Hand-over note: visit to a network of school robotics clubs

The clubs want a small tracked robot with a self-levelling pan and tilt sensor mast. It drives to a spot, stops, and scans the room in 3D. Pupils build it, program it and repair it in club rooms with hand tools and little else. They will take 50 a year.

It has to carry what their course software is written for: an ultrasonic ranger on a 45 x 20 mm board, a night-vision USB camera and a 6 mm laser pointer, all aimed the same way (up to 50 g together), plus a Raspberry Pi 3 B. A second USB camera, 24 mm across, watches the floor under the nose. They also want one free powered output at the front for pupils' own attachments.

What it must do:
- Scan in every compass direction, from 25 degrees below the horizon to overhead.
- Drive up practice ramps of 25 degrees, stop there, and hold the scan level to within 1 degree.
- Make 0.1 m/s on a flat floor, turn on carpet, and pass over cable covers 15 mm high.
- Run for 2 hours on a charge.
- Fit, mast upright, in a crate 500 x 300 x 400 mm high inside, and weigh no more than 3.5 kg.
- Survive a hand leaning on its rear with 100 N, and a 50 N knock from the front at turntable height.
- Stop all motors at one button. Letting that button out must not start anything.
- Let pupils see the drives and wiring without taking it apart.
- Let a worn motor be changed with hand tools.

It is used indoors, dry, at room temperature.

Our own shop has mills, lathes, a press brake, a laser, a wood router, and filament, resin and powder printers. Outside we can get castings, injection and rubber mouldings, extrusions, springs, cut gears and circuit boards.

## Design

**What the scan and the ramp ask for**

The ramp sets the drive. At 3.5 kg, 25 degrees takes 3.5 x 9.81 x sin 25 = 14.5 N. Turning on carpet is harder on each track: with friction 0.8 and 344 mm on the ground, the scrub is 0.8 x 34.3 x 0.344 / 4 = 2.4 N m, or 11 N a track at 212 mm spacing.

The scan sets the mast. A head that tilts over the top sees behind itself, so the pan need not turn all the way round. The tilt must reach 115 degrees from upright both ways. A hobby servo on the axis gives only 90.

**One servo for every axis**

Pupils will wear motors out, so all seven are one standard size: 1 N m at stall, about a third of that for good. Two turn endlessly for the tracks. The others drive roll, pitch, pan and tilt, and the seventh is the free output, its bare spline pointing down through the front deck.

**Track drive: keep the belt off the servo**

The simple way is a drive wheel on the servo's own spline. But the track runs at about 20 N a run, and its centre is 34 mm beyond the servo's collar: 40 N x 34 mm = 1.4 N m of bending on a small output shaft. So the wheel runs in a 6805 bearing, and a floating toothed coupling passes only torque. Bearing and servo share one PA12 support, so no joint can put them out of line.

At 26.3 mm radius a servo pulls 38 N at stall and 12.7 N for good, against the 11 N needed to turn. Twelve teeth at 13.8 mm pitch give 165 mm a turn, or 0.16 m/s running free.

The tracks are natural rubber, 45 mm wide, each cured on to two endless polyester cords that carry the pull. The front idler slides 7 mm each way on a jack screw.

**A floor pupils can see through**

The chassis is three 6 mm clear acrylic decks, cut by laser. The centre one laps under the other two and is bolted with M6. A 10 mm aluminium rod runs beneath all three. Battery, computer, converters and buttons fill the rear deck and the control board lies in the middle, so the mast stands 110 mm ahead of centre.

**Levelling under the turntable**

The levelling axes could sit above the pan. Then both would have to move all through every sweep, because the slope turns under them. Below the pan they settle once and hold still. So a gimbal frame rolls between two pedestals, and inside it a stage pitches and carries the turntable.

Driving these axes directly would put all of the servo's error into the scan. A pinion of 12-tooth size on a sector of 36-tooth size, module 1.5, turns the servo's 90 degrees each way into 30, and divides its error by three. Gear play is 0.3 mm at 27 mm radius, or 0.6 degrees.

The upper works are estimated at 0.5 kg, 100 mm above the axes: 0.25 N m at 30 degrees. Each axis has 0.9 N m for good and 2.7 N m at its peak. A stalled servo puts 1 N m / 9 mm = 111 N on a pinion tooth, so the pinions are PA12, nearly as strong across the layers as along them.

The knock gives 50 N x 68 mm = 3.4 N m about the pitch axis, more than the servo holds. It is pushed back until the pan plate lands on the frame at 32 degrees. A steel pin in a slot stops the roll at the same angle.

**Pan and tilt: geared up, with a hole in the middle**

Here a half gear of 54-tooth size drives a gear of 36-tooth size, so 180 degrees becomes 270. The tilt uses 135 degrees forward and 128 back, where the camera nears the yoke. The price is torque: 0.6 N m at peak, 0.2 for good. A 0.1 kg head with its centre 45 mm out needs 0.04.

The gears also put each servo 45 mm off its axis, which frees the centre for cables. The pan hub has an 11 mm hole and the tilt trunnion a 9 mm lining, so most plugs pass ready fitted. Two rows of twenty 4 mm balls run on the two faces of the fixed pan gear, so bearing and gear share one height.

**How fifty sets are made**

There are 39 printed shapes. At 50 sets a year a mould for each would hardly run, so they stay printed. Thirty are PETG filament, mostly laid so that the main load runs along the layers. Nine are sintered PA12: wheels, drive supports, pinion, left gimbal bar, and the three that hold the ball races. Trunnions, spacers and rod are turned aluminium.

**Power, stop and leads**

The battery is 11.1 V, 5 Ah. Two 6 V converters split the servos: 5 A for the tracks (4 A at stall), 15 A for the other five (10 A). The stop button is to feed both the start button and a relay's own contact, in a circuit not yet laid out. Start then pulls the relay in, stop drops it, and only start, with stop let out, brings it back. The computer stays on.

The leads from the turntable and the head run down through the pan hub and the middle of the gimbal, where the joints only bend and twist them. The head's two leads lie in a coil of 3.5 turns about the tilt axis. Six cable ties hold the ends of the moving lengths.

**Building and mending it**

The decks come first, then the equipment, then each drive, built on the bench and offered up from below. The mast is built separately and set on with four M4 screws. The levelling servos come out after two outward-facing M2 screws, though the pitch servo's cable ties must be cut first. A track servo comes out with its drive support, after the track has been slackened and rolled off and, on the right, the battery taken out. For the pan or tilt servo the yoke must first come off the platform and two cable ties be cut, which is the slowest repair.

**Check against the brief**

- Crate: met, 410 x 257 x 359.5 mm with the mast upright, and 414 long with the idlers fully out.
- Mass: about 2.8 kg by estimate; to be weighed.
- Scan: met. Pan is 135 degrees each way, and tilt reaches 45 degrees below the horizon ahead and 38 behind.
- Levelling: the range is met at 30 degrees on both axes. The 1 degree is not shown: gear play takes 0.6 on each axis, or 0.9 on both together, before any servo error. Springs must take up the play, and the result be tested.
- Ramp: met for pull, 25 N for good against 14.5. Grip is to be tested, and so is standing still without brakes, at 0.19 N m a track servo: if it creeps, the drives need them.
- Flat speed: met, 0.16 m/s free and about 0.11 at a third of stall torque.
- Turning on carpet: 12.7 N a track for good against an estimated 11; to be tested.
- Cable covers: met for clearance, 18 mm under the lowest lips against 15; the pull to climb the edge is still to be worked out and tested.
- Two hours: 55 Wh allows 28 W on average, less what the converters lose and the pack must keep; the draw is to be added up, then tested.
- Hand on the rear: 100 N acts 44 mm behind the deck's slots that locate the drive supports, where about 111 mm of 6 mm sheet is left: 4,400 / 666 = 7 MPa, or 12 with the hand at the deck's end, 77 mm behind them. The slots' corners and the supports are to be tested.
- Knock: each pedestal takes 25 N, which gives 25 x 54 / 205 = 7 MPa in the post. The feet are loaded across their layers; they, the front deck under the mast and tipping are to be tested. A steady push does tip it: 50 N x 211 mm = 10.6 N m about the rear wheels, against about 27.5 N x 172 mm = 4.7 N m from its weight. To topple it, though, the 50 N must follow for about 57 mm: the weight, some 90 mm up by estimate, has to rise 104 mm to stand over the rear wheels, and 27.5 x 104 / 50 = 57. A knock may be shorter; if the test does topple it, it must still run when set upright, or the head needs a guard.
- Visible workings: met, but the track drives show mainly from below, since the battery and the button housing stand over them.
- Stop button: missed until the relay circuit is laid out on the control board, which the model shows bare. To be worked out are the relay, with the stop button ahead of both the start button and the relay's own contact, and the transistor that feeds both converters: 14 A at 6 V is 84 W, or 8.4 A from the battery at 90% efficiency. Then it is to be tested.
- Sensors, computer, floor camera and free output: each has its place, but their supply and the output's driver are missed until the control board is laid out.
- Motor change with hand tools: met, slowly for pan and tilt.
- Building by pupils: not shown. Brass inserts need heat and dowel holes a reamer, so our shop must do both; the rest is to be tried in a club.
- Volume: 50 a year suits these processes. Not costed.

I accept that each turntable is shimmed by hand, but not the weak spots that follow. The outer gears run open, and at 111 N a tooth can crush a pupil's finger: safe gears are a need that is missed. Clear covers must close them, and their shape has still to be worked out. One fixed to the rear pedestal can reach only about 50 degrees either side of the roll pinion before the frame's bar strikes it, while the sector's teeth swing out to 90, and its edge must not become a new trap. The pitch gears' cover has to roll with the frame and let the servo out, and the tilt gears' has to leave the horn screw within reach. No axis has a brake, so a stopped mast rests on servo friction; if it sinks, the levelling axes need brakes or balance springs. The battery slot is 25.4 mm for a 25 mm pack, so a thicker or swollen one will not go in, and one that swells in use will jam: the cradles must be widened to the most that the pack's maker allows.

The model that follows has no gear covers, no springs against the gear play, no widened cradles and no circuits on its control board yet, the stop's among them. No set should go to a club until all are in and the stop has been tested.

design.py (build123d, millimetres) builds the pieces and their assembly, and ends with product, the parts list, where each made piece names the folder of its shop programs. Its other words: bodies: what moves as one, the first standing still; joins: how the copies of a body hold; joints: a tree, each at 0 in the pose drawn; holds_by: the pair that keeps a setting, or hand, or load; couples: gears, screws, belts and cables; cables: drawn only; order: each copy with the way it comes from, and how far; show: about six seconds of the product at work; yearly: how many are made in a year; spec: the ratings, loads, sizes and flows of such a product; drives: what moves each axis; tools: tool points with their payload. Part 1 of 4:

FILE: design.py
"""Tracked 3D-scanning robot: a two-axis levelling gimbal and a pan and tilt sensor head on a tracked chassis. Forward is +y."""
import math

from build123d import *


# ---- fits and fasteners
PLAY = 0.2  # a side, where printed pieces are pushed together
GAP = 0.3  # between faces that turn past each other
SHAFT_UNDER = 0.02  # pins (h8) and trunnion slide into their bearings by hand, so that no force passes through the balls
GLUE = 0.2  # on the diameter, for epoxy: a plain printed bore is too coarse for a press fit
CRUSH, LANDS, LAND_W = 0.04, 6, 2  # narrow lands are crushed by so much, and by what the print strays
LEAD = 0.5  # lead-in chamfer
CLEAR = {2: 2.4, 2.5: 2.9, 3: 3.4, 4: 4.5, 6: 6.6}  # clearance holes
WASHER = {2: (2.2, 5, 0.3), 3: (3.2, 7, 0.5), 5: (5.3, 10, 1)}  # ISO 7089: bore, outside, thickness
INSERT = {4: (5, 8), 5: (6, 6)}  # brass heat-set inserts: hole, length
DOWEL, DOWEL_HOLE = (3, 8), 2.97  # ISO 2338, and the reamed hole that grips it
PILOT = {2.2: 1.8, 2.9: 2.4, 3.5: 2.9}  # pilot holes for thread-forming screws
HEAD_D = {2: 3.8, 2.5: 4.5, 3: 5.5, 4: 7, 5: 8.5, 6: 10}  # ISO 4762 heads
KEY = {2: 1.5, 2.5: 2, 3: 2.5, 4: 3, 5: 4, 6: 5}
NUT = {2: (4, 1.6), 2.5: (5, 2), 3: (5.5, 2.4), 4: (7, 3.2), 6: (10, 5.2)}  # ISO 4032: across flats, height
PAN_HEAD = {2.2: (4.2, 1.8), 2.9: (5.5, 2.4), 3: (5.6, 2.4), 3.5: (6.6, 2.9)}
NUT_PLAY = {2: 0.05, 3: PLAY, 4: PLAY, 6: PLAY}  # across a trap's flats; an M2 nut has little corner to be held by
LOCK_NUT_H = {2: 2.2, 3: 4, 6: 7}
FLANGE_NUT_D, FLANGE_NUT_H = 13, 6
B626, B688, B6801, B6805 = (6, 19, 6), (8, 16, 5), (12, 21, 5), (25, 37, 7)  # bore, outside, width
BALL_D = 4

# ---- leads and their ties
FLAT_LEAD, TWIN = 1.3, 2  # flat leads of three and of two cores, given by their thickness
THIN, HEAVY = 1, 2  # single cores; the heavy one and those of the twin leads, 0.8 mm2, bear 10 A
SENSOR_LEAD, LOOM, BATTERY_LEAD = 2, 2.4, 4.5  # several cores in a sheath; the sensors' are fine-stranded for flexing
TIE_W, TIE_T, TIE_HEAD, TIE_WAY = 2.5, 1, (5, 4.7, 3.6), (3.5, 1.8)  # a 2.5 x 100 cable tie, its head, and the tunnel that it is threaded through
TIE_GRIP = {"Lead tie": (2, FLAT_LEAD), "Pair tie": (2, SENSOR_LEAD), "Loom tie": (3, SENSOR_LEAD + FLAT_LEAD)}  # half the width, and the height, of what each holds

# ---- standard servo; heights from the underside of its ears
SERVO_NEAR, SERVO_FAR, SERVO_W = 10, 30.5, 20  # the case's ends from the output, and its width
SERVO_DOWN, SERVO_UP, SERVO_COVER, SERVO_COLLAR = 27, 8.5, 11.5, 13
COVER_FAR, COVER_PAD = 20, (7, 7.5, 0.5)  # the pad on the cover's far end: length, width, height
EAR_RIB = (4.5, 1.7, 0.8)  # on top of each ear: length, width, height
EAR_L, EAR_W, EAR_T, EAR_HOLE = 7, 18.5, 2.5, 4.4
EAR_NEAR, EAR_FAR, EAR_ROW = 14.5, 35, 5  # ear holes at 49.5 x 10
SPLINE_D, SPLINE_TEETH, SPLINE_TOP = 5.9, 25, 15.5
LEAD_DOWN = 23  # where the lead leaves the near end
HORN_FACE, HORN_T, HORN_D, HORN_HUB = 18, 3, 21, 8.4
HORN_HOLES_R, CROSS_HOLES_R, CROSS_W = 8.5, 16.5, 7

# ---- gears
BACKLASH, PINION_SHARE = 0.3, 0.05  # of a pair; the levelling pinion gives little of it, to keep its roots thick
GEAR_W = 6
COARSE, PINION_TEETH, SECTOR_TEETH = 1.5, 12, 36
FINE, HALF_TEETH, AXIS_TEETH = 1, 54, 36
PRESSURE = {COARSE: 25, FINE: 20}  # at 25 degrees twelve teeth need no undercut
LEVEL_SHIFT, ROOT_BLEND = 0.2, 0.45  # the profile shift that the levelling pinion gains and its sector gives, and their root radius
PINION_TIP, SECTOR_TIP = COARSE * (PINION_TEETH / 2 + 1), COARSE * (SECTOR_TEETH / 2 + 1 - LEVEL_SHIFT)
TIP_ROOM = 0.25  # between a levelling gear's tip and its mate's root
LEVEL_CENTRES = COARSE * (PINION_TEETH + SECTOR_TEETH) / 2
SCAN_CENTRES = FINE * (HALF_TEETH + AXIS_TEETH) / 2
FLANGE_T = 6  # of the pinions and drive gears
LOBE_W = 13

# ---- chassis
DECK_T, DECK_Z, DECK_HALF, REAR_HALF = 6, 40, 77, 74
DECK_TOP, LOW_DECK_Z = DECK_Z + DECK_T, DECK_Z - DECK_T
DECK_END, DECK_START, LOW_DECK_END, REAR_STEP = 205, 30, 50, 160
AXLE_Z = 30
BOLT_IN, BOLT_OUT = 16, 70
LAP_Y, END_BOLT_Y = 40, 196
ROD_D, ROD_END_D, HOLDER_L, HOLDER_R = 10, 8, 18, 10
ROD_JOURNAL = ROD_END_D - 0.1
PI_VENT, TRAY_WINDOW, TRAY_WINDOW_X = (36, 44), (26, 28), 51  # under the computer and the tray
GROOVE_W, GROOVE_DEPTH = 8, 1.5  # over the rod
RIB_GROOVE_W = 3  # for the ribs on the spare servo's ears

# ---- running gear
TRACK_X, TRACK_W, TRACK_R = 106, 45, 30
WHEEL_Y, ROAD_Y = 172, 62.5  # at this wheelbase the lugs have one pitch all round the cords
WHEEL_R, WHEEL_W, RIM_T, HUB_D, SPOKES, SPOKE_T = 26, 42, 1.6, 25, 6, 1.6
BELT_T, RIB_W, ARC_RIBS, RUN_RIBS = 2, 4.8, 12, 50
CORD_W, CORD_T, CORD_X = 10, 0.6, 12.5  # a woven band each side of the lugs carries the pull
CORD_RIDGE = (1, 0.4)  # width and height of the ridges that hold each cord on the mould's drum
LUG_H, LUG_BASE, LUG_TOP = 4, (12, 6.6), (4, 3)  # across and along the track
WHEEL_SPAN, SPACER_D, SPACER_BORE, SPACER_CHAMFER = 14, 9, 6.2, 0.3  # between a wheel's bearings
SUPPORT_T, SUPPORT_R, SUPPORT_TOP, FOOT_W = 6, 10, 52, 13
IDLER_L, IDLER_FOOT, TAB_L, TENSION, JACK_L = 42, (16, 28), 14, 7, 20  # the idler slides TENSION each way
ROAD_L, FOOT_PITCH, DRIVE_FOOT_Y, DRIVE_FOOT_L, DRIVE_HEEL_X = 24, 13, -120.5, 24, 53
AXLE_NUT_X = 11
DRIVE_X = DECK_HALF - HORN_FACE  # the drive servos' ears
DRIVE_GEAR_W, DRIVE_BEARING_X, END_FLOAT, SIDE_FLOAT, DRIVER_WAY = 14, 90, 0.5, 0.3, 7.6
CHEEK_XS, DRIVE_RING_R = (83.6, 88.5), 22  # of the drive support, inside the track
CRIB_X, CRIB_Z, CRIB_R = 41, 30.5, 2.7  # the block ahead of a drive servo; its top is a tenon in the deck
CRIB_YS, EAR_LUG_Y, PEG_D, PEG_Y, TENON_PLAY = (-133, -127), -131.5, 5, -140, 0.1
LIP_T, LIP_REACH = 2, 3  # the lip under a drive servo's case
HORN_RELIEF = (1.5, 14)  # in the rear deck's edges, over the horns: depth, length

# ---- on the decks
BATTERY_X, BATTERY_Z, BATTERY_W, BATTERY_H = 61, 52, 25, 50.5
BATTERY_Y, BATTERY_L, CRADLE_YS, CRADLE_L, CRADLE_PITCH = -125, 146, (-165, -95), 27, 19
CRADLE_W, CRADLE_H, STRAP_W, STRAP_T, STRAP_UNDER = 36.5, 9.5, 10, 1, 1.4
PI_X, PI_Y, PI_LIFT = 14.25, -106, 2  # its card has 16 of free way ahead, and its screws keep clear of the drive support's tenon
PI_W, PI_L, PI_T, PI_HOLES, PI_EDGE = 56, 85, 1.5, (49, 58), 3.5  # Raspberry Pi 3 B
PI_LAN_X, PI_USB_XS = -17.75, (1, 19)
CARD, CARD_OUT, CARD_WALL = (11, 15, 0.8), 2.5, 0.3  # microSD, under the computer's front edge
BASE_X, BASE_W, BASE_H = -49, 51, 28.5  # converter base
BASE_Y, BASE_L, BASE_WALL, BASE_PADS, BASE_SHELF = -91, 37, 2, 4, 23.6
MODULE_L, MODULE_W, MODULE_T, MODULE_HOLES = 50, 22.6, 1.6, (22, 8.6)  # the tracks' converter
POWER_L, POWER_W, POWER_HOLES = 43.2, 31.8, (17.8, 12.05)  # the mast's converter, under it
BOX_X, BOX_W, BOX_H, BOX_WALL, BUTTON_PITCH = -50, 34.5, 17.5, 2, 14  # button housing
BOX_Y, BOX_L, BUTTON_BACK, BOX_EAR_X, BOX_EAR_W, BOX_EAR_T = -171.5, 39, 9, 14, 6.5, 4.75
BUTTON_TRAVEL, ROCKER_CUT, ROCKER_TILT = 1.2, (19.2, 13), 10
LAMP_X, LAMP_Y, LAMP_TUBE, LAMP_H, LAMP_FLOOR = -31, -199, 12, 32, 1
LAMP_FOOT, LAMP_SCREW, CRADLE_SEAT = 3.5, (2.5, 11), 2.6
PAD_T = 1  # between the pack and its cradle
SADDLE_BASE, SADDLE_LOOP, SADDLE_T = 12, (8, 9), 1  # wire saddle
TRAY_L, TRAY_W, TRAY_H, TRAY_WALL = 166, 55, 10.5, 1.6
BOARD_L, BOARD_W, BOARD_T, BOARD_LIFT = 150, 48, 1.6, 4
BOARD_HOLES = [(x, y) for x in (-70, -24, 24, 70) for y in (-19.5, 19.5)]
SOCKETS = {  # on the control board
    "battery": (58, -17), "right track": (35, -19.5), "computer": (12, -19), "lamp": (-1, -19), "buttons": (-12.5, -19), "left track": (-34, -19.5),
    "switch": (-44, -17), "rail A": (-57.5, -17), "rail B": (-62, -4), "head": (-56, 19.5), "inertial": (-45, 19.5), "pan": (-34, 19.5), "tilt": (-13, 19.5),
    "roll": (0, 19.5), "pitch": (13, 19.5), "spare": (35, 19.5),
}
BUTTON_PLUG_PITCH = 2  # JST PH, a series of its own, so that it cannot be swapped with the computer's plug
SPARE_X, SPARE_Y = 40, 180
EYE_X, EYE_Y, EYE_D, EYE_TOP = -22, 146, 24, 33  # floor camera
BAR_XS, BAR_D, BAR_Z = (-64.5, -10), 11, 43.5
COLLARS = (((-60.5, -55.5), 18.6), ((-49.5, -44.5), 16.2))  # span along x, across flats
BAR_TAB_X, BAR_TAB_Y = -34, 11

# ---- pedestal and gimbal
MAST_Y = 110
RING_D, RING_T, MAST_SCREWS, BEAM_W, BEAM_T = 48, 6, 12, 42, 9.5
DUCT_W, DUCT_YS = 14, (-6, 8, 33)  # cable way through ring and base
SPINE_H, TIE_POST, BASE_TIE_Z = 6, (8, 17), 73.5  # the base's ribs between the pedestals, and its post for the loom (depth, height)
BEAM_Z = DECK_TOP + RING_T
FOOT_Z = BEAM_Z + BEAM_T
GIMBAL_Z = 143
WEB, LIMB, BOSS_D, RIB = 3, 12, 24, 6  # plate thickness, depth over ribs, pivot boss, rib width
PEDESTAL_W, WINDOW_D, FOOT_SCREW_X = 36, 24, 12
BAR_Y = 34  # inner face of the front and rear bars
PEDESTAL_Y = BAR_Y + LIMB + GAP
FOOT_L, FOOT_ROWS, BOLT_ROOM = 20, (7, 15.5), 0.75  # a pedestal's foot and its two rows of screws, from its inner face
NOSE_D, COLLAR_L, COLLAR_SEAT = 10.5, 6, 3  # what bears on a 688's inner ring; the roll trunnion's collar, and how deep it sits in the pedestal
ROLL_JOURNAL, ROLL_BORE = B688[2] - PLAY, 5.2  # a little short, so that the screw's washer clamps the ring
ROLL_BEARING_Y = PEDESTAL_Y + COLLAR_SEAT - COLLAR_L  # the roll bearings' outer faces
BAR_TIE_X, SIDE_TIE_Y = -19, 24  # where the pitch servo's lead is tied to the front and the left bar
STAGE_HALF = 30  # outer faces of the brackets and the head fork
SIDE_X = STAGE_HALF + GAP  # inner faces of the side bars and the uprights
CORNER_X, CORNER_Y, SIDE_H = SIDE_X + LIMB / 2, BAR_Y + LIMB / 2, 18
PIN_L, NUT_SINK = 14, 0.6
HOLD_L, HOLD_W, HOLD_NEAR, HOLD_FAR, CLAMP_L = 21, 32, 18, 36.7, 9  # servo holder and its clamp
HOLD_SCREW, HOLD_PAD = (-24.5, 13.1), (8, 5, 1)  # the bevelled pads on the sides: height, length, rise
HOLD_NUT, CLAMP_SEAT, HOLD_LANDS = 3, 6.8, (-27.8, -19.5)
HOLD_PEGS = (EAR_HOLE, EAR_HOLE - 2 * PLAY)  # one fills its slit eye in the ear and locates the servo; the other has play for what their distance strays
CLAMP_HEEL, CLAMP_RELIEF = 2.5, 0.4
ROLL_CLAMP_DROP = 3  # the pan gear sweeps over the roll servo's clamp at full pitch
STOP_R, STOP_PIN, STOP_OUT, STOP_ANGLE = 16, (5, 14), 4, 32  # roll stop: a pin under the pivot, in an arc slot
ROLL_EARS = PEDESTAL_Y + WEB + HOLD_L
PITCH_EARS = SIDE_X + HOLD_L
BRACKET_H, BRACKET_R = 32, 18
BRACKET_HALF, STAGE_SCREWS = 20, (24, 15)  # along y

# ---- turntable
PLATE_Z, PLATE_T, PLATE_HALF = GIMBAL_Z + BRACKET_H, 6, 33
PLATE_OUTLINE = ((PLATE_HALF, 21), (15, 21), (6.3, 27.5))  # along y
PLATFORM_Z, PLATFORM_T = 196, 15
PLATFORM_OUTLINE = ((48, 25), (45, 28), (27, 37), (-27.3, 37), (-27.3, 28), (-45.5, 28), (-59, 14.5))  # along y
RECESS_XS, GUARD_R = (-27.3, 9.8), 29
KEEPER_D, KEEPER_LUG_R, KEEPER_LUGS, LUG_D, LUG_T = 46, 29, (0, 131, -131), 12, 6
RACE_R, RACE_GAP, RACE_BALLS, HUB_T = 14.3, 2.2, 20, 8
GROOVE_R, BALL_PLAY = 2.15, 0.02  # open grooves forgive a tenth in the races' radii
SHIM_D, SHIM_T, KEEPER_GAP = 6, 1, 0.6  # shims of 0.5 to 1.5 under the lugs take up what the four grooves stray
POST_D, THROAT_D, HUB_SCREWS_R, HUB_DOWELS_R = 23, 11, 9, 8.5
WAY_FLOOR, WAY_TIE_Y, WAY_YS = 6.3, 9.8, (13, 19.5)  # the cable way in the platform, its tie, and the mouth that gathers the leads
HUB_TOP = PLATFORM_Z - RACE_GAP
RACE_ZS = (HUB_TOP - HUB_T - RACE_GAP / 2, HUB_TOP + RACE_GAP / 2)
PAN_EARS = 208
SENSE_X, SENSE_Y, SENSE_FLOOR, IMU_BASE, IMU_W, IMU_L, IMU_T, IMU_HOLES = 20, 23.5, 8, 2, 16, 21, 1.6, (5, 7.5)  # inertial module
LEVEL_D, LEVEL_H = 15, 6  # spirit level

# ---- yoke and head; the head's heights count from the tilt axis
YOKE_Z, TILT_Z = PLATFORM_Z + PLATFORM_T, 285
TILT_EARS = SIDE_X - EAR_T
YOKE_BOSS_D, CHEEK_R, SHIELD_R = 32, 19, 28.6
YOKE_HALF, YOKE_SCREW_Y, YOKE_SEAT = 27, 23, 5
SHIELD_HALF, WAIST = 25, (22, -59)  # along y the uprights leave room for the camera
TILT_RANGE, TILT_OVERRUN = (-128, 135), 2.5  # the gearing gives 270; backward, the camera's lamps near the uprights
TILT_STOP_R, TILT_STOP_OUT = 14.2, 1.8  # the stop pin on the head, and how far it enters the right upright
YOKE_TIE_Z, HEAD_TIE = -25, (6, 32)  # the two ends of the service coil are tied here
LEFT_RIBS = ((8, -12), (8, -30.5), (13, -36.5), (13, -42.5), (19, -48.5))
RIGHT_RIBS = ((9, -12), (9, -28.5), (15, -34.5))
TILT_GEAR_X = TILT_EARS + HORN_FACE - HORN_T
FORK_T, FORK_GAP, FORK_CROTCH, CAMERA_Z, RANGER_Z = 22, 36, 8, 53.5, 60.5
DRIVE_HEX, SOCKET_L, TILT_NUT_X, TILT_SCREW_X = 10, 9, 19.3, 43.8
BUSH_BORE, BUSH_D = 9, 10  # the trunnion's nylon lining; a five-way PicoBlade plug, 8 x 3.2 and 8.6 across its corners, passes
TRUNNION_BORE, TRUNNION_EDGE = BUSH_D + GLUE / 2, 0.4
TRUNNION_D, TRUNNION_L = B6801[0] - SHAFT_UNDER, SOCKET_L + B6801[2]
TROUGH_R, TROUGH_END, COIL_R, COIL_TURNS, COIL_PITCH = 9, 12.8, 7, 3.5, 4.4  # the leads' service coil in the fork's crotch
TROUGH_MOUTH, TROUGH_ENTRY = 12, 6  # its lips close over the coil, but for the length where the leads come in
CAMERA_Y, RANGER_Y, LASER_Y, STEP_Y = -11.5, 11.5, 26, 1
CAMERA_T, CAMERA_HOLES, TORCH_X, TORCH_D = 2, (21, 12.5), 27.3, 19
CAMERA_SOCKET, CAMERA_SOCKET_Y = (6, 2.9, 4.2), 8  # JST SH, four ways, under the board
RANGER_L, RANGER_W, RANGER_T, CAN_PITCH, CAN_D, CAN_H = 45, 20, 1.5, 25, 16, 12.5
RANGER_HOLES, RANGER_PINS_Y = (20.5, -7.5), -8.3
RANGER_CHIP, RANGER_ROOM, RANGER_BOSS = (6, 9, 1.75), 2.3, 4.6  # the chips on its back, the room for them, and its four bosses
RAIL_Y, RAIL_ROOT, LEDGE_T = 27, 48, 1.6  # the frame round the ranger, and the ledges over the camera base's ears
LASER_D, LASER_L = 6, 12
SHELF_Z, SHELF_T, SHELF_EAR, SHELF_SCREW = 47.5, 3, 5, (6, 53)  # camera base
SHELF_HALF, SHELF_TOP = FORK_GAP / 2 - 0.1, RANGER_Z - RANGER_ROOM - LEDGE_T
SHELF_NUT_X = SHELF_HALF - SHELF_EAR + 1.4  # the floor of the nut traps

UP = (Align.CENTER, Align.CENTER, Align.MIN)
CUT = Mode.SUBTRACT
SIDES = (1, -1)  # right, left
CENTRE = [(0, 0)]


# ================================================================ features that many pieces share
def polar(r, degrees):
    return r * math.cos(math.radians(degrees)), r * math.sin(math.radians(degrees))


def both(half):
    return -half, half


def corners(u, v):
    return [(a * u, b * v) for a in SIDES for b in SIDES]


def along(axis, spots, span):
    """Places at the start of span, pointing to its end. Spots are (y, z) for "x", (x, z) for "y" and (x, y) for "z"."""
    start, way = span[0], math.copysign(1, span[1] - span[0])
    point = {"x": lambda u, v, w: (w, u, v), "y": lambda u, v, w: (u, w, v), "z": lambda u, v, w: (u, v, w)}[axis]
    return [Location(Plane(point(u, v, start), x_dir=point(1, 0, 0), z_dir=point(0, 0, way))) for u, v in spots]


def block(xs, ys, zs, mode=Mode.ADD):
    with Locations((sum(xs) / 2, sum(ys) / 2, sum(zs) / 2)):
        Box(abs(xs[1] - xs[0]), abs(ys[1] - ys[0]), abs(zs[1] - zs[0]), mode=mode)


def boss(axis, spots, d, span, mode=Mode.ADD):
    with Locations(*along(axis, spots, span)):
        Cylinder(d / 2, abs(span[1] - span[0]), align=UP, mode=mode)


def hole(axis, spots, d, span, lead=0):
    """A hole from its mouth to its floor, with a lead-in chamfer at the mouth."""
    boss(axis, spots, d, span, CUT)
    if lead:
        with Locations(*along(axis, spots, span)):
            Cone(d / 2 + lead, d / 2, lead, align=UP, mode=CUT)


def hexagon(axis, spots, flats, span, turn=0, mode=Mode.ADD):
    for place in along(axis, spots, span):
        with BuildSketch(Plane(place), mode=Mode.PRIVATE) as section:
            RegularPolygon(flats / 2, 6, major_radius=False, rotation=turn)
        extrude(section.sketch, abs(span[1] - span[0]), mode=mode)


def nut_trap(axis, spots, size, span, turn=0):
    hexagon(axis, spots, NUT[size][0] + NUT_PLAY[size], span, turn, CUT)


def outline(points, mode=Mode.ADD):
    """A polygon in the current sketch, counter-clockwise whichever way the points run."""
    area = sum(a[0] * b[1] - b[0] * a[1] for a, b in zip(points, [*points[1:], points[0]]))
    Polygon(*(points if area > 0 else points[::-1]), align=None, mode=mode)


def rectangle(us, vs, mode=Mode.ADD):
    with Locations((sum(us) / 2, sum(vs) / 2)):
        Rectangle(abs(us[1] - us[0]), abs(vs[1] - vs[0]), mode=mode)


def mirrored(points):
    """Half an outline, closed by its image across the second axis."""
    return [*points, *[(-u, v) for u, v in points[::-1]]]


def spur(module, teeth, first=0, count=None, thin=BACKLASH / 2, grow=0, shifted=0, depth=None):
    """An involute gear's face with count teeth from the angle first on; the rest of its rim is plain. grow widens it into a socket.
    shifted is its profile shift in modules; depth gives root and tip radii of its own, and the roots are then rounded."""
    pitch, pressure = module * teeth / 2, math.radians(PRESSURE[module])
    base, (root, tip) = pitch * math.cos(pressure), depth or (pitch - 1.25 * module + grow, pitch + module + grow)
    involute = lambda a: math.tan(a) - a
    thick = module * (math.pi / 2 + 2 * shifted * math.tan(pressure)) + (2 * grow if grow else -thin)
    half = lambda r: math.degrees(thick / 2 / pitch + involute(pressure) - involute(math.acos(min(1, base / r))))
    foot = max(base, root)
    heel = math.degrees(math.asin(foot * math.sin(math.radians(half(foot))) / root))  # the flanks are parallel under the base circle
    radii = (foot, (2 * foot + tip) / 3, tip)
    angles = [first + 360 * k / teeth for k in range(count or teeth)]
    edges = []
    for angle, following in zip(angles, [*angles[1:], first + 360]):
        for side in SIDES:
            edges.append(Edge.make_three_point_arc(*(polar(r, angle + side * half(r)) for r in radii)))
            if foot > root:
                edges.append(Edge.make_line(polar(root, angle + side * heel), polar(foot, angle + side * half(foot))))
        edges.append(Edge.make_three_point_arc(*(polar(tip, angle + k * half(tip)) for k in (-1, 0, 1))))
        edges.append(Edge.make_three_point_arc(polar(root, angle + heel), polar(root, (angle + following) / 2), polar(root, following - heel)))
    face = Face(Wire.combine(edges)[0])
    if depth:
        face = face.fillet_2d(ROOT_BLEND, [v for v in face.vertices() if Vector(v).length < root + 0.01])
    return face if face.normal_at().Z > 0 else -face


def sector(plain=False):
    """The levelling sector, 120 degrees of a 36-tooth wheel that hangs under its pivot; plain gives the web beside its teeth."""
    step, cut_teeth, depth = 360 / SECTOR_TEETH, 13, (LEVEL_CENTRES - PINION_TIP - TIP_ROOM, SECTOR_TIP)
    with BuildSketch(mode=Mode.PRIVATE) as shape:
        if plain:
            Circle(SECTOR_TIP)
        else:
            add(spur(COARSE, SECTOR_TEETH, -90 - step * (cut_teeth - 1) / 2, cut_teeth, BACKLASH - PINION_SHARE, shifted=-LEVEL_SHIFT, depth=depth))
        outline(mirrored([(21, 0), (21, -8), polar(2 * SECTOR_TIP, -29), (2 * SECTOR_TIP, -2 * SECTOR_TIP)]), Mode.INTERSECT)
        with Locations((22.5, -7.5), (-22.5, -7.5)):
            Circle(4, mode=CUT)
    return shape.sketch


def spline(d):
    """The servo's 25-tooth spline."""
    outline([polar(d / 2 - 0.25 * (k % 2), 180 * k / SPLINE_TEETH) for k in range(2 * SPLINE_TEETH)])


def cross(width):
    for turn in (0, 90):
        SlotCenterToCenter(2 * CROSS_HOLES_R - 1, width, rotation=turn)


def fluted_seat(axis, spot, d, span, lead=LEAD):
    """A bore of six narrow lands that centre a ring or pin; the flutes between them take what is crushed, or the glue."""
    place = along(axis, [spot], span)[0]
    with BuildSketch(Plane(place), mode=Mode.PRIVATE) as section:
        Circle(d / 2)
        with PolarLocations(0.185 * d, LANDS):
            Circle(d / 3)
    extrude(section.sketch, abs(span[1] - span[0]), mode=CUT)
    with Locations(place):
        Cone(d / 2 + lead, d / 2 - lead, 2 * lead, align=UP, mode=CUT)


def pivot_seat(axis, spot, face, way):
    """A blind seat for a 688 bearing. The slot behind it clears the inner ring and a puller's claws, and prints as a bridge."""
    fluted_seat(axis, spot, B688[1] - CRUSH, (face, face + way * B688[2]))
    with BuildSketch(Plane(along(axis, [spot], (face, face + way))[0]), mode=Mode.PRIVATE) as slot:
        Circle(B688[1] / 2 - 0.1)
        Rectangle(B688[1] - 4, B688[1], mode=Mode.INTERSECT)
    extrude(slot.sketch, B688[2] + 1, mode=CUT)


def pivot_pin_seat(axis, face, way):
    """A nose for the bearing's inner ring, and the blind hole of the pivot pin."""
    boss(axis, CENTRE, NOSE_D, (face, face + way * GAP))
    fluted_seat(axis, (0, 0), B688[0], (face + way * GAP, face + way * (GAP + B688[2] - PIN_L)), 0.3)


def insert_hole(axis, spots, size, face, way):
    hole(axis, spots, INSERT[size][0], (face, face + way * (INSERT[size][1] + 1)))


def tie_eye(tie, place):
    """A tunnel that leads a cable tie round a half-round bar. The leads lie on the bar, along the place's x; its z points out of the wall."""
    radius, (width, height) = TIE_GRIP[tie][0], TIE_WAY
    with BuildSketch(Plane(place * Plane.YZ.location), mode=Mode.PRIVATE) as tunnel:
        Circle(radius + height)
        Circle(radius, mode=CUT)
    extrude(tunnel.sketch, width / 2, both=True, mode=CUT)


def ear_ribs(room=0):
    """The ribs on a servo's ears, in the servo's own frame; with room round them, the grooves that take them."""
    length, width, height = EAR_RIB
    block((-SERVO_FAR - length - room, SERVO_NEAR + length + room), both(width / 2 + room), (EAR_T, EAR_T + height + room), CUT if room else Mode.ADD)


def cover_pad(room=0):
    """The pad on a servo's cover, or the hollow that takes it."""
    length, width, height = COVER_PAD
    block((-COVER_FAR - room, length - COVER_FAR + room), both(width / 2 + room), (SERVO_UP, SERVO_COVER + height + room), CUT if room else Mode.ADD)


def seat(at, way, x_way):
    return Location(Plane(at, x_dir=x_way, z_dir=way))


# ================================================================ standard parts
def make_cap_screw(d, length):
    with BuildPart() as screw:
        Cylinder(HEAD_D[d] / 2, d, align=UP)
        boss("z", CENTRE, d, (0, -length))
        chamfer([screw.edges().sort_by(Axis.Z)[k] for k in (0, -1)], d / 10)
        hexagon("z", CENTRE, KEY[d], (d, 0.45 * d), mode=CUT)
    return screw.part


def make_button_screw(length):
    with BuildPart() as screw:
        with BuildSketch(Plane.XZ):
            with BuildLine():
                Polyline((1.5, 1.65), (0, 1.65), (0, -length), (1.2, -length), (1.5, 0.3 - length), (1.5, 0), (2.85, 0), (2.85, 0.35))
                RadiusArc((2.85, 0.35), (1.5, 1.65), -3)
            make_face()
        revolve(axis=Axis.Z)
        hexagon("z", CENTRE, 2, (1.65, 0.6), mode=CUT)
    return screw.part


def make_set_screw(d, length):
    with BuildPart() as screw:
        boss("z", CENTRE, d, (0, -length))
        chamfer(screw.edges().sort_by(Axis.Z)[0], 0.12 * d)
        hexagon("z", CENTRE, d / 2, (0, -2), mode=CUT)
    return screw.part


def make_pan_screw(d, length, pointed=True):
    head, height = PAN_HEAD[d]
    point, tip = (0.8 * d, 0.1 * d) if pointed else (0.12 * d, 0.38 * d)
    with BuildPart() as screw:
        with BuildSketch(Plane.XZ):
            outline([(0, -length), (tip, -length), (d / 2, point - length), (d / 2, 0), (head / 2, 0), (head / 2, 0.55 * height), (0.32 * head, height), (0, height)])
        revolve(axis=Axis.Z)
        with Locations((0, 0, height)):
            Box(head / 2, d / 5, height, mode=CUT)
            Box(d / 5, head / 2, height, mode=CUT)
    return screw.part


def make_nut(d, height=None):
    flats, height = NUT[d][0], height or NUT[d][1]
    with BuildPart() as nut:
        with BuildSketch(Plane.XZ):
            outline([(d / 2, 0), (flats / 2, 0), (0.6 * flats, 0.07 * flats), (0.6 * flats, height - 0.07 * flats), (flats / 2, height), (d / 2, height)])
        revolve(axis=Axis.Z)
        hexagon("z", CENTRE, flats + 0.002, (0, height), mode=Mode.INTERSECT)
    return nut.part


def make_lock_nut(d):
    flats, height = NUT[d]
    with BuildPart() as nut:
        add(make_nut(d))
        with Locations((0, 0, height)):
            Cone(0.47 * flats, 0.4 * flats, LOCK_NUT_H[d] - height, align=UP)
        Hole(d / 2)
    return nut.part


def make_flange_nut():
    with BuildPart() as nut:
        with BuildSketch(Plane.XZ):
            outline([(0, 0), (FLANGE_NUT_D / 2, 0), (FLANGE_NUT_D / 2, 0.6), (4.5, 1.4), (0, 1.4)])
        revolve(axis=Axis.Z)
        with Locations(Location((0, 0, FLANGE_NUT_H - NUT[6][1]), 30)):
            add(make_nut(6))
        hole("z", CENTRE, 6, (0, FLANGE_NUT_H))
    return nut.part


def make_sleeve(bore, d, length):
    with BuildPart() as sleeve:
        Cylinder(d / 2, length, align=UP)
        Hole(bore / 2)
    return sleeve.part


def make_insert(d):
    outside, length = INSERT[d]
    with BuildPart() as insert:
        boss("z", CENTRE, outside, (0, -length))
        Hole(d / 2)
    return insert.part


def make_dowel(d, length):
    with BuildPart() as pin:
        Cylinder(d / 2, length, align=UP)
        chamfer(pin.edges().filter_by(GeomType.CIRCLE), d / 10)
    return pin.part


def cable_tie(bundle):
    """A tie as drawn tight round the face bundle, whose top is its highest y. The leads run along x, and the head stands on top."""
    top = bundle.bounding_box().max.Y
    with BuildPart() as tie:
        with BuildSketch(Plane.YZ):
            offset(bundle, TIE_T)
            add(bundle, mode=CUT)
        extrude(amount=TIE_W / 2, both=True)
        block(both(TIE_HEAD[1] / 2), both(TIE_HEAD[0] / 2), (top, top + TIE_HEAD[2]))
        block(both((TIE_W + PLAY) / 2), both(TIE_T + PLAY), (top + TIE_T, top + TIE_HEAD[2]), CUT)  # the pawl's window
    return tie.part


def make_eye_tie(tie):
    half, height = TIE_GRIP[tie]
    with BuildSketch() as bundle:
        rectangle(both(half), (-half, height))
        fillet(bundle.vertices().group_by(Axis.Y)[-1], FLAT_LEAD / 2)
        rectangle(both(half), (-half, 0), CUT)
        with BuildLine():
            Line((-half, 0), (half, 0))
            ThreePointArc((half, 0), (0, -half), (-half, 0))
        make_face()
    return cable_tie(bundle.sketch)


def make_bar_tie():
    with BuildSketch() as bundle:
        outline(mirrored([(LIMB / 2, -RIB), (LIMB / 2, 0), (TIE_GRIP["Lead tie"][0], FLAT_LEAD)]))
    return cable_tie(bundle.sketch)


def make_ring(size, outer):
    bore, d, width = size
    split = bore + 0.32 * (d - bore)
    with BuildPart() as ring:
        Cylinder((d if outer else split) / 2, width, align=UP)
        if outer:
            chamfer(ring.edges().filter_by(GeomType.CIRCLE), 0.3)
        Hole((split + 0.1 if outer else bore) / 2)
    return ring.part


def make_ball():
    with BuildPart() as ball:
        Sphere(BALL_D / 2)
    return ball.part


def make_lamp():
    with BuildPart() as lamp:
        boss("z", CENTRE, 5, (0, 8.6))
        fillet(lamp.edges().sort_by(Axis.Z)[-1], 2.4)
        boss("z", CENTRE, 5.8, (0, 1))
        for side in SIDES:
            block((side, side * 1.5), both(0.25), (-4, 0))
    return lamp.part


# ================================================================ bought units
def make_servo_case():
    with BuildPart() as case:
        block((-SERVO_FAR, SERVO_NEAR), both(SERVO_W / 2), (-SERVO_DOWN, SERVO_UP))
        fillet(case.edges().filter_by(Axis.Z), 1.5)
        chamfer(case.faces().sort_by(Axis.Z)[0].edges(), 0.5)
        with BuildSketch(Plane.XY.offset(-SERVO_DOWN)):  # wells of the four case screws
            with Locations(((SERVO_NEAR - SERVO_FAR) / 2, 0)), GridLocations(SERVO_NEAR + SERVO_FAR, SERVO_W, 2, 2):
                RectangleRounded(7.5, 7.5, 2)
        extrude(amount=1, mode=CUT)
        with BuildSketch():
            with Locations(((SERVO_NEAR - SERVO_FAR) / 2, 0)):
                RectangleRounded(SERVO_NEAR + SERVO_FAR + 2 * EAR_L, EAR_W, 1.5)
            with Locations(*[(x, s * EAR_ROW) for x in (EAR_NEAR, -EAR_FAR) for s in SIDES]):
                Circle(EAR_HOLE / 2, mode=CUT)
            with Locations(*[(x, s * EAR_ROW) for x in (EAR_NEAR + 2, -EAR_FAR - 2) for s in SIDES]):
                Rectangle(4, 2, mode=CUT)
        extrude(amount=EAR_T)
        with BuildSketch(Plane.XY.offset(SERVO_UP)):
            Circle(SERVO_NEAR - 0.5)
            rectangle((-COVER_FAR, 0), both(SERVO_NEAR - 0.5))
        extrude(amount=SERVO_COVER - SERVO_UP)
        ear_ribs()
        cover_pad()
        boss("z", CENTRE, 13, (SERVO_COVER, SERVO_COLLAR - 0.7))
        boss("z", CENTRE, 10, (SERVO_COVER, SERVO_COLLAR))
        hole("z", CENTRE, SPLINE_D + 0.1, (SERVO_COLLAR, SERVO_UP))
        block((SERVO_NEAR - 1, SERVO_NEAR), both(2.3), (-LEAD_DOWN - 1, -LEAD_DOWN + 1), CUT)
    return case.part


def make_servo_output():
    with BuildPart() as output:
        boss("z", CENTRE, SPLINE_D, (SERVO_UP, SERVO_COLLAR))
        with BuildSketch(Plane.XY.offset(SERVO_COLLAR)):
            spline(SPLINE_D - 0.02)
        extrude(amount=SPLINE_TOP - SERVO_COLLAR)
        hole("z", CENTRE, 3, (SPLINE_TOP, SPLINE_TOP - 5.5))
    return output.part


def make_horn(round_one):
    with BuildPart() as horn:
        with BuildSketch(Plane.XY.offset(HORN_FACE - HORN_T)):
            if round_one:
                Circle(HORN_D / 2)
            else:
                cross(CROSS_W)
                Circle(LOBE_W / 2 - 1)
            with PolarLocations(HORN_HOLES_R if round_one else CROSS_HOLES_R, 4):
                Circle(1.05 if round_one else 1, mode=CUT)
        extrude(amount=HORN_T)
        boss("z", CENTRE, HORN_HUB, (SERVO_COLLAR + PLAY, HORN_FACE))
        with BuildSketch(Plane.XY.offset(SPLINE_TOP)):
            spline(SPLINE_D)
        extrude(amount=-HORN_T, mode=CUT)
        Hole(1.6)
    return horn.part


def make_battery():
    with BuildPart() as pack:
        Box(BATTERY_W, BATTERY_L, BATTERY_H, align=UP)
        fillet(pack.edges(), 1.5)
    return pack.part


def make_cradle_pad():
    with BuildPart() as pad:
        Box(BATTERY_W, CRADLE_L, PAD_T, align=UP)
    return pad.part


def make_strap():
    under = BATTERY_Z - DECK_TOP - STRAP_UNDER
    with BuildPart() as strap:
        with BuildSketch(Plane.XZ), Locations((0, (BATTERY_H - under) / 2)):
            RectangleRounded(BATTERY_W + 2 * STRAP_T, BATTERY_H + under + 2 * STRAP_T, 1.5 + STRAP_T)
            RectangleRounded(BATTERY_W, BATTERY_H + under, 1.5, mode=CUT)
        extrude(amount=STRAP_W / 2, both=True)
    return strap.part


def make_wire_saddle():
    width, height = SADDLE_LOOP
    with BuildPart() as saddle:
        Box(SADDLE_BASE, SADDLE_BASE, SADDLE_T, align=UP)
        with BuildSketch(Plane.XZ), Locations((0, SADDLE_T + height / 2)):
            RectangleRounded(width + 2 * SADDLE_T, height + 2 * SADDLE_T, 1.5)
            RectangleRounded(width, height, 0.5, mode=CUT)
            rectangle(both(0.3), (0, height), CUT)
        extrude(amount=1.5, both=True)
    return saddle.part


PI_SPOTS = [(s * PI_HOLES[0] / 2, PI_L / 2 - PI_EDGE - k * PI_HOLES[1]) for s in SIDES for k in (0, 1)]
PI_HEADER = (PI_HOLES[0] / 2, PI_L / 2 - PI_EDGE - PI_HOLES[1] / 2)


def make_computer_board():
    with BuildPart() as board:
        with BuildSketch():
            RectangleRounded(PI_W, PI_L, 3)
            with Locations(*PI_SPOTS):
                Circle(2.75 / 2, mode=CUT)
        extrude(amount=PI_T)
        for x in (PI_LAN_X, *PI_USB_XS):  # the jacks' solder pins
            with Locations((x, 13 - PI_L / 2, -1.2)), GridLocations(2.3, 2.6, 4, 2):
                Cylinder(0.5, 1.2, align=UP)
    return board.part


def make_computer_lan():
    with BuildPart() as jack:
        block(both(8), (0, 21), (0, 13.7))
        with BuildSketch(Plane.XZ):
            outline(mirrored([(2, 0.8), (2, 1.6), (3.2, 1.6), (3.2, 2.8), (6, 2.8), (6, 11)]))
        extrude(amount=-14, mode=CUT)
        with Locations((0, 6, 9.7)), GridLocations(1.2, 1, 8, 1):
            Box(0.5, 8, 3)
    return jack.part


def make_computer_usb():
    with BuildPart() as jack:
        block(both(6.6), (0, 17), (0, 15.6))
        for z in (3.6, 12):
            block(both(7.3), (0, 0.4), (z - 2.2, z + 2.2))
            block(both(6.2), (0, 9), (z - 2.5, z + 2.5), CUT)
            block(both(5.5), (0.8, 9), (z, z + 1.8))
    return jack.part


def make_computer_header():
    with BuildPart() as header:
        Box(5, 50.8, 2.5, align=UP)
        with GridLocations(2.54, 2.54, 2, 20):
            Box(0.64, 0.64, 6.5, align=UP)
    return header.part


def make_computer_chip():
    with BuildPart() as chip:
        Box(14, 14, 1.5, align=UP)
    return chip.part


def make_computer_hdmi():
    with BuildPart() as jack:
        with BuildSketch(Plane.YZ):
            outline(mirrored([(5.5, 0), (7.5, 2), (7.5, 6.2)]))
        extrude(amount=11.5)
        block((0, 8), both(5.5), (1.5, 5.5), CUT)
    return jack.part


def make_computer_ribbon_socket():
    with BuildPart() as socket:
        Box(22, 4, 5.5, align=UP)
        block(both(8.2), both(0.3), (1.5, 5.5), CUT)
    return socket.part


def make_card_socket():
    width, length, thick = CARD
    with BuildPart() as socket:
        block(both(width / 2 + LEAD), (CARD_OUT - length - LEAD, -1), (-thick - 2 * CARD_WALL, 0))
        block(both((width - CRUSH) / 2), (CARD_OUT - length, 0), (-thick - CARD_WALL, -CARD_WALL), CUT)  # its side springs grip the card
    return socket.part


def make_memory_card():
    with BuildPart() as card:
        with BuildSketch():
            RectangleRounded(*CARD[:2], 0.8)
        extrude(amount=CARD[2])
    return card.part


def make_mast_converter():
    with BuildPart() as module:
        with BuildSketch():
            Rectangle(POWER_L, POWER_W)
            circles(corners(*POWER_HOLES), 2.2)
        extrude(amount=MODULE_T)
        for side in SIDES:  # screw terminals
            block((side * (POWER_L / 2 - 7.5), side * POWER_L / 2), both(5), (MODULE_T, 11))
            hole("x", [(s * 2.5, 5) for s in SIDES], 3, (side * POWER_L / 2, side * (POWER_L / 2 - 4)))
        block(both(6.5), (-11, 2), (MODULE_T, 8.2))  # choke
        boss("z", [(x, 6.5) for x in (-7.5, 0, 7.5)], 6.3, (MODULE_T, 9.4))  # capacitors
    return module.part


def make_converter():
    with BuildPart() as module:
        with BuildSketch():
            Rectangle(MODULE_L, MODULE_W)
            with Locations(*corners(*MODULE_HOLES)):
                Circle(1.4, mode=CUT)
        extrude(amount=MODULE_T)
        with BuildSketch(Plane.XZ):  # screw terminals
            outline([(17.5, MODULE_T), (25, MODULE_T), (25, 8), (23.5, 11.5), (17.5, 11.5)])
            mirror(about=Plane.YZ)
        extrude(amount=5, both=True)
        boss("z", [(-14, 5.5), (14, 5.5)], 9, (MODULE_T, 11.5))  # capacitors
        boss("z", [(-3.5, 3)], 14.5, (MODULE_T, 9.5))  # choke
        with Locations((-3.5, 3, 9)):
            Torus(4.7, 2.4)
        block((-9, 1), (-10.5, -5.5), (MODULE_T, 11.5))  # trimmer
        block((4, 14), (-10.5, -1), (MODULE_T, 6))  # regulator
        hole("x", [(s * 2.5, 5) for s in SIDES], 3, (MODULE_L / 2, 21))
        hole("x", [(s * 2.5, 5) for s in SIDES], 3, (-MODULE_L / 2, -21))
    return module.part


def make_button_body():
    with BuildPart() as body:
        boss("z", CENTRE, 7, (0, 1.3))
        boss("z", CENTRE, 6, (0, -8))
        for side in SIDES:
            block((side * 1.3, side * 1.7), both(1), (-11, -8))
        hole("z", CENTRE, 4.1, (1.3, -3 - BUTTON_TRAVEL))
    return body.part


def make_button_plunger():
    with BuildPart() as plunger:
        boss("z", CENTRE, 4, (-3, 3.5))
    return plunger.part


def make_switch_housing():
    end, depth = ROCKER_CUT[0] / 2 - 0.2, 12.5
    with BuildPart() as housing:
        Box(21, 15, 2, align=UP)
        fillet(housing.edges().filter_by(Axis.Z), 1)
        block(both(ROCKER_CUT[0] / 2 - 0.15), both(ROCKER_CUT[1] / 2 - 0.15), (-depth, 0))
        with BuildSketch(Plane.XZ):  # snap wedges
            outline([(end, -0.8), (end + 0.75, -2.9), (end, -8)])
            mirror(about=Plane.YZ)
        extrude(amount=2.8, both=True)
        block(both(8.45), both(5.65), (-4.6, 2), CUT)
        hole("y", [(0, 1)], 1.3, both(6.1))
        for x in (0, 7):
            block((x - 0.4, x + 0.4), both(2.4), (-depth - 7.5, -depth))
    return housing.part


def make_switch_rocker():
    with BuildPart() as rocker:
        with BuildSketch(Plane.XZ), Locations(Location((0, 1), ROCKER_TILT)):
            Circle(8.3)
            outline([(0, 1.3), (8.3, 2.8), (8.3, -2), (-8.3, -2), (-8.3, 2.8)], Mode.INTERSECT)
        extrude(amount=5.5, both=True)
        boss("y", [(0, 1)], 1.2, both(6.05))
    return rocker.part


def make_floor_camera():
    with BuildPart() as camera:
        boss("z", CENTRE, EYE_D, (0, -10))
        boss("z", CENTRE, 8, (-10, -13.5))
        hole("z", CENTRE, 5, (-13.5, -12.5))
        hole("z", CENTRE, 4, (0, -6.5))
    return camera.part


def make_imu():
    with BuildPart() as module:
        with BuildSketch():
            RectangleRounded(IMU_W, IMU_L, 1)
            with Locations(*[(IMU_HOLES[0], s * IMU_HOLES[1]) for s in SIDES]):
                Circle(1.55, mode=CUT)
        extrude(amount=IMU_T)
        Box(4, 4, IMU_T + 1, align=UP)
        block((-7.7, -5.2), both(10), (IMU_T, IMU_T + 2.5))
    return module.part


def make_spirit_level():
    with BuildPart() as level:
        Cylinder(LEVEL_D / 2, LEVEL_H, align=UP)
        chamfer(level.edges().filter_by(GeomType.CIRCLE), 0.4)
    return level.part


def make_ranger_board():
    with BuildPart() as board:
        with BuildSketch():
            Rectangle(RANGER_L, RANGER_W)
            with Locations(*corners(*RANGER_HOLES)):
                Circle(1.15, mode=CUT)
        extrude(amount=RANGER_T)
        with Locations((0, RANGER_PINS_Y, -2.5)):
            Box(10.2, 2.5, 2.5, align=UP)
        with Locations((0, RANGER_PINS_Y, -8)), GridLocations(2.54, 1, 4, 1):
            Box(0.64, 0.64, 8, align=UP)
        with Locations((0, 0, -RANGER_CHIP[2])), GridLocations(CAN_PITCH / 2, 1, 3, 1):
            Box(*RANGER_CHIP, align=UP)
        boss("z", [(s * CAN_PITCH / 2 + x, 0) for s in SIDES for x in both(5)], 1, (0, -2))  # the cans' solder pins
    return board.part


def make_ranger_can():
    with BuildPart() as can:
        Cylinder(CAN_D / 2, CAN_H, align=UP)
        hole("z", CENTRE, CAN_D - 3, (CAN_H, CAN_H - 0.8))
    return can.part


def make_laser():
    with BuildPart() as laser:
        Cylinder(LASER_D / 2, LASER_L, align=UP)
        hole("z", CENTRE, 3, (LASER_L, LASER_L - 1))
    return laser.part


CAMERA_SPOTS = corners(CAMERA_HOLES[0] / 2, CAMERA_HOLES[1] / 2)


def make_camera():
    with BuildPart() as camera:
        with BuildSketch():
            RectangleRounded(25, 24, 2)
            SlotCenterToCenter(2 * TORCH_X, TORCH_D + 1)
            with Locations(*CAMERA_SPOTS):
                Circle(1.1, mode=CUT)
        extrude(amount=CAMERA_T)
        with BuildSketch(Plane.XZ):  # lens holder, barrel and focus ring
            outline([(0, 0), (7.5, 0), (7.5, 9), (6.5, 9), (6.5, 14), (7.5, 14), (7.5, 19), (0, 19)])
        revolve(axis=Axis.Z)
        with BuildSketch(Plane.XY.offset(CAMERA_T)):
            SlotOverall(22, 4)
        extrude(amount=3)
        with Locations((0, CAMERA_SOCKET_Y, -CAMERA_SOCKET[2])):
            Box(*CAMERA_SOCKET, align=UP)
        torches = [(s * TORCH_X, 0) for s in SIDES]  # infrared lamps
        boss("z", torches, TORCH_D, (CAMERA_T, 17))
        with Locations(*along("z", torches, (17, 0))):
            Cone(TORCH_D / 2 - 1, 3, 7, align=UP, mode=CUT)
    return camera.part


def make_camera_lens():
    with BuildPart() as lens:
        with Locations((0, 0, -11)):
            Sphere(12.2)
        split(bisect_by=Plane.XY)
    return lens.part


# ================================================================ chassis
LAP_BOLTS = [(s * x, LAP_Y) for x in (BOLT_IN, BOLT_OUT) for s in SIDES]
END_BOLTS = [(s * BOLT_IN, END_BOLT_Y) for s in SIDES]
IDLER_BOLTS = [(s * BOLT_OUT, WHEEL_Y) for s in SIDES]
flip = lambda spots: [(x, -y) for x, y in spots]
shift = lambda spots, x, y: [(u + x, v + y) for u, v in spots]
foot_spots = lambda y: [(s * BOLT_OUT, y + k * FOOT_PITCH / 2) for s in SIDES for k in SIDES]
DRIVE_BOLTS = foot_spots(DRIVE_FOOT_Y) + [(s * DRIVE_HEEL_X, DRIVE_FOOT_Y + FOOT_PITCH / 2) for s in SIDES]
MAST_SPOTS = corners(MAST_SCREWS, MAST_SCREWS)
SPARE_SPOTS = [(SPARE_X + s * EAR_ROW, SPARE_Y + y) for y in (EAR_NEAR, -EAR_FAR) for s in SIDES]
BAR_SPOTS = [(BAR_TAB_X, EYE_Y + s * BAR_TAB_Y) for s in SIDES]
BASE_SPOTS, SHELF_SPOTS = corners(*POWER_HOLES), corners(*MODULE_HOLES)
RIB_GROOVE_YS = (SPARE_Y - SERVO_FAR - EAR_RIB[0], SPARE_Y + SERVO_NEAR + EAR_RIB[0])
CRADLE_SPOTS = [(0, s * CRADLE_PITCH / 2) for s in SIDES]

BOX_SPOTS = [(s * BOX_EAR_X, BOX_L / 2 + 4) for s in SIDES]
WIRE_HOLE, WIRE_HOLES = 13, [(50, -60), (-30, -60)]  # a servo plug passes
USB_HOLE, USB_SPOT = 19, (PI_X + PI_USB_XS[0], PI_Y - 65)  # a right-angled USB plug passes

# Small holes are drilled, not cut by laser: (spots, diameter, tapped)
FRONT_DRILLED = [(SPARE_SPOTS + BAR_SPOTS, CLEAR[3], False)]
CENTRE_DRILLED = [(BOARD_HOLES, CLEAR[3], False)]
REAR_DRILLED = [
    (shift(BASE_SPOTS, BASE_X, BASE_Y), CLEAR[2], False),
    (shift(PI_SPOTS, PI_X, PI_Y), 2.5, True),
    ([p for y in CRADLE_YS for p in shift(CRADLE_SPOTS, BATTERY_X, y)] + shift(BOX_SPOTS, BOX_X, BOX_Y) + shift([LAMP_SCREW], LAMP_X, LAMP_Y), 3, True),
]


def circles(spots, d):
    with Locations(*spots):
        Circle(d / 2, mode=CUT)


def drilled(holes):
    for spots, d, _ in holes:
        hole("z", spots, d, (0, DECK_T))


def front_deck_blank():
    with BuildSketch(mode=Mode.PRIVATE) as blank:
        with Locations((0, (DECK_START + DECK_END) / 2)):
            RectangleRounded(2 * DECK_HALF, DECK_END - DECK_START, 4)
        with Locations((0, WHEEL_Y)):  # tabs for the idler supports
            Rectangle(2 * (DECK_HALF + SUPPORT_T), TAB_L)
        circles(LAP_BOLTS + END_BOLTS + IDLER_BOLTS, CLEAR[6])
        circles(foot_spots(ROAD_Y) + shift(MAST_SPOTS, 0, MAST_Y), CLEAR[4])
        rectangle((SPARE_X - SERVO_W / 2 - PLAY, SPARE_X + SERVO_W / 2 + PLAY), (SPARE_Y - SERVO_FAR - PLAY, SPARE_Y + SERVO_NEAR + PLAY), CUT)
        with Locations((0, EYE_Y)):  # the floor camera's bar and its collars
            rectangle((BAR_XS[0] - PLAY, BAR_XS[1] + PLAY), both(BAR_D / 2 + PLAY), CUT)
            for (x0, x1), flats in COLLARS:
                rectangle((x0 - PLAY, x1 + PLAY), both(flats / 2 + PLAY), CUT)
    return blank.sketch


def centre_deck_blank():
    with BuildSketch(mode=Mode.PRIVATE) as blank:
        RectangleRounded(2 * DECK_HALF, 2 * LOW_DECK_END, 4)
        circles(LAP_BOLTS + flip(LAP_BOLTS), CLEAR[6])
        with Locations(*[(s * TRAY_WINDOW_X, 0) for s in SIDES]):
            RectangleRounded(*TRAY_WINDOW, 5, mode=CUT)
    return blank.sketch


def rear_deck_blank():
    with BuildSketch(mode=Mode.PRIVATE) as blank:
        with Locations((0, -(DECK_START + DECK_END) / 2)):
            RectangleRounded(2 * REAR_HALF, DECK_END - DECK_START, 4)
        with Locations((0, -(DECK_START + REAR_STEP) / 2)):
            RectangleRounded(2 * DECK_HALF, REAR_STEP - DECK_START, 2)
        circles(flip(LAP_BOLTS + END_BOLTS), CLEAR[6])
        circles(foot_spots(-ROAD_Y) + DRIVE_BOLTS, CLEAR[4])
        for side in SIDES:  # each drive support is located by a tenon and a peg
            with Locations((side * (CRIB_X + DRIVE_X) / 2, sum(CRIB_YS) / 2)):
                RectangleRounded(DRIVE_X - CRIB_X + 2 * TENON_PLAY, CRIB_YS[1] - CRIB_YS[0] + 2 * TENON_PLAY, CRIB_R, mode=CUT)
            circles([(side * BOLT_OUT, PEG_Y)], PEG_D + 2 * TENON_PLAY)
            with Locations((side * REAR_HALF, -WHEEL_Y)):
                RectangleRounded(2 * HORN_RELIEF[0], HORN_RELIEF[1], 1, mode=CUT)
        circles([(LAMP_X, LAMP_Y)], 5)
        circles(WIRE_HOLES, WIRE_HOLE)
        circles([USB_SPOT], USB_HOLE)
        with Locations((PI_X, PI_Y + PI_HEADER[1])):
            RectangleRounded(*PI_VENT, 5, mode=CUT)
    return blank.sketch


def make_front_deck():
    with BuildPart() as deck:
        extrude(front_deck_blank(), DECK_T)
        drilled(FRONT_DRILLED)
        with BuildSketch(Plane.XY.offset(DECK_T)), Locations((SPARE_X, sum(RIB_GROOVE_YS) / 2)):
            SlotCenterToCenter(RIB_GROOVE_YS[1] - RIB_GROOVE_YS[0], RIB_GROOVE_W, rotation=90)
        extrude(amount=-GROOVE_DEPTH, mode=CUT)
    return deck.part


def make_centre_deck():
    with BuildPart() as deck:
        extrude(centre_deck_blank(), DECK_T)
        block(both(GROOVE_W / 2), both(LOW_DECK_END), (0, GROOVE_DEPTH), CUT)
        drilled(CENTRE_DRILLED)
    return deck.part


def make_rear_deck():
    with BuildPart() as deck:
        extrude(rear_deck_blank(), DECK_T)
        drilled(REAR_DRILLED)
    return deck.part


def make_spine_rod():
    with BuildPart() as rod:
        boss("z", CENTRE, ROD_JOURNAL, both(DECK_END))
        chamfer(rod.edges().filter_by(GeomType.CIRCLE), LEAD)
        boss("z", CENTRE, ROD_D, both(DECK_END - HOLDER_L))
    return rod.part


def rod_holder(top):
    """A flange for two M6 bolts and a round keel, about the rod's axis."""
    with BuildPart(mode=Mode.PRIVATE) as holder:
        with BuildSketch(Plane.XY.offset(top)):
            SlotCenterToCenter(2 * BOLT_IN, HOLDER_L)
        extrude(amount=-DECK_T)
        with BuildSketch(Plane.XZ):
            Circle(HOLDER_R)
            rectangle(both(HOLDER_R), (0, HOLDER_R))
            rectangle(both(HOLDER_R), (top, 2 * HOLDER_R), CUT)
        extrude(amount=HOLDER_L / 2, both=True)
        bolts = [(s * BOLT_IN, 0) for s in SIDES]
        hole("z", bolts, CLEAR[6], (top, top - DECK_T))
        hole("z", bolts, FLANGE_NUT_D + 1, (top - DECK_T, -HOLDER_R))
    return holder.part


def make_end_holder():
    top = DECK_Z - AXLE_Z
    with BuildPart() as holder:
        add(rod_holder(top))
        hole("y", CENTRE, ROD_END_D, (-HOLDER_L / 2, HOLDER_L / 2), 0.3)
        block(both(1.2), both(HOLDER_L), (0, top), CUT)
        hole("y", [polar(7, a) for a in (225, 270, 315)], 1.5, (HOLDER_L / 2, HOLDER_L / 2 - 3))
    return holder.part


def make_centre_saddle():
    top = LOW_DECK_Z - AXLE_Z
    with BuildPart() as saddle:
        add(rod_holder(top))
        hole("y", CENTRE, ROD_D + 0.1, both(HOLDER_L))
        block(both(ROD_D / 2 + 0.05), both(HOLDER_L), (0, top), CUT)
    return saddle.part


# ================================================================ running gear
def track_stations(arc, run):
    """Even places round the track's inner face, with z pointing outward."""
    for turn in (Rot(0, 0, 0), Rot(180, 0, 0)):
        for k in range(run):
            yield turn * Pos(0, 2 * WHEEL_Y * (k + 0.5) / run - WHEEL_Y, WHEEL_R)
        for k in range(arc):
            yield turn * Pos(0, WHEEL_Y, 0) * Rot(-180 * (k + 0.5) / arc, 0, 0) * Pos(0, 0, WHEEL_R)


def band(width, thick):
    """An endless band that lies on the wheels."""
    with BuildPart(mode=Mode.PRIVATE) as loop:
        with BuildSketch(Plane.YZ):
            SlotCenterToCenter(2 * WHEEL_Y, 2 * (WHEEL_R + thick))
            SlotCenterToCenter(2 * WHEEL_Y, 2 * WHEEL_R, mode=CUT)
        extrude(amount=width / 2, both=True)
    return loop.part


def make_track_cord():
    with BuildPart() as cord:
        add(band(CORD_W, CORD_T))
    return cord.part


def make_track():
    """Rubber, cured on to two endless cords: a stalled drive's 38 N stretches the top run by half a millimetre."""
    with BuildPart() as lug:
        for z, size in ((0, LUG_BASE), (-LUG_H, LUG_TOP)):
            with BuildSketch(Plane.XY.offset(z)):
                Rectangle(*size)
        loft(ruled=True)
        Box(*LUG_BASE, 1, align=UP)
    with BuildPart() as track:
        add(band(TRACK_W, BELT_T))
        with Locations(*[(s * CORD_X, 0, 0) for s in SIDES]):
            add(band(CORD_W + 2 * CORD_RIDGE[0], CORD_RIDGE[1]), mode=CUT)
            add(band(CORD_W, CORD_T), mode=CUT)
        with Locations(*[place * Pos(0, 0, 1) for place in track_stations(ARC_RIBS, RUN_RIBS)]):
            Box(TRACK_W, RIB_W, TRACK_R - WHEEL_R - 1, align=UP)
        with Locations(*track_stations(ARC_RIBS // 2, RUN_RIBS // 2)):
            add(lug.part)
    return track.part
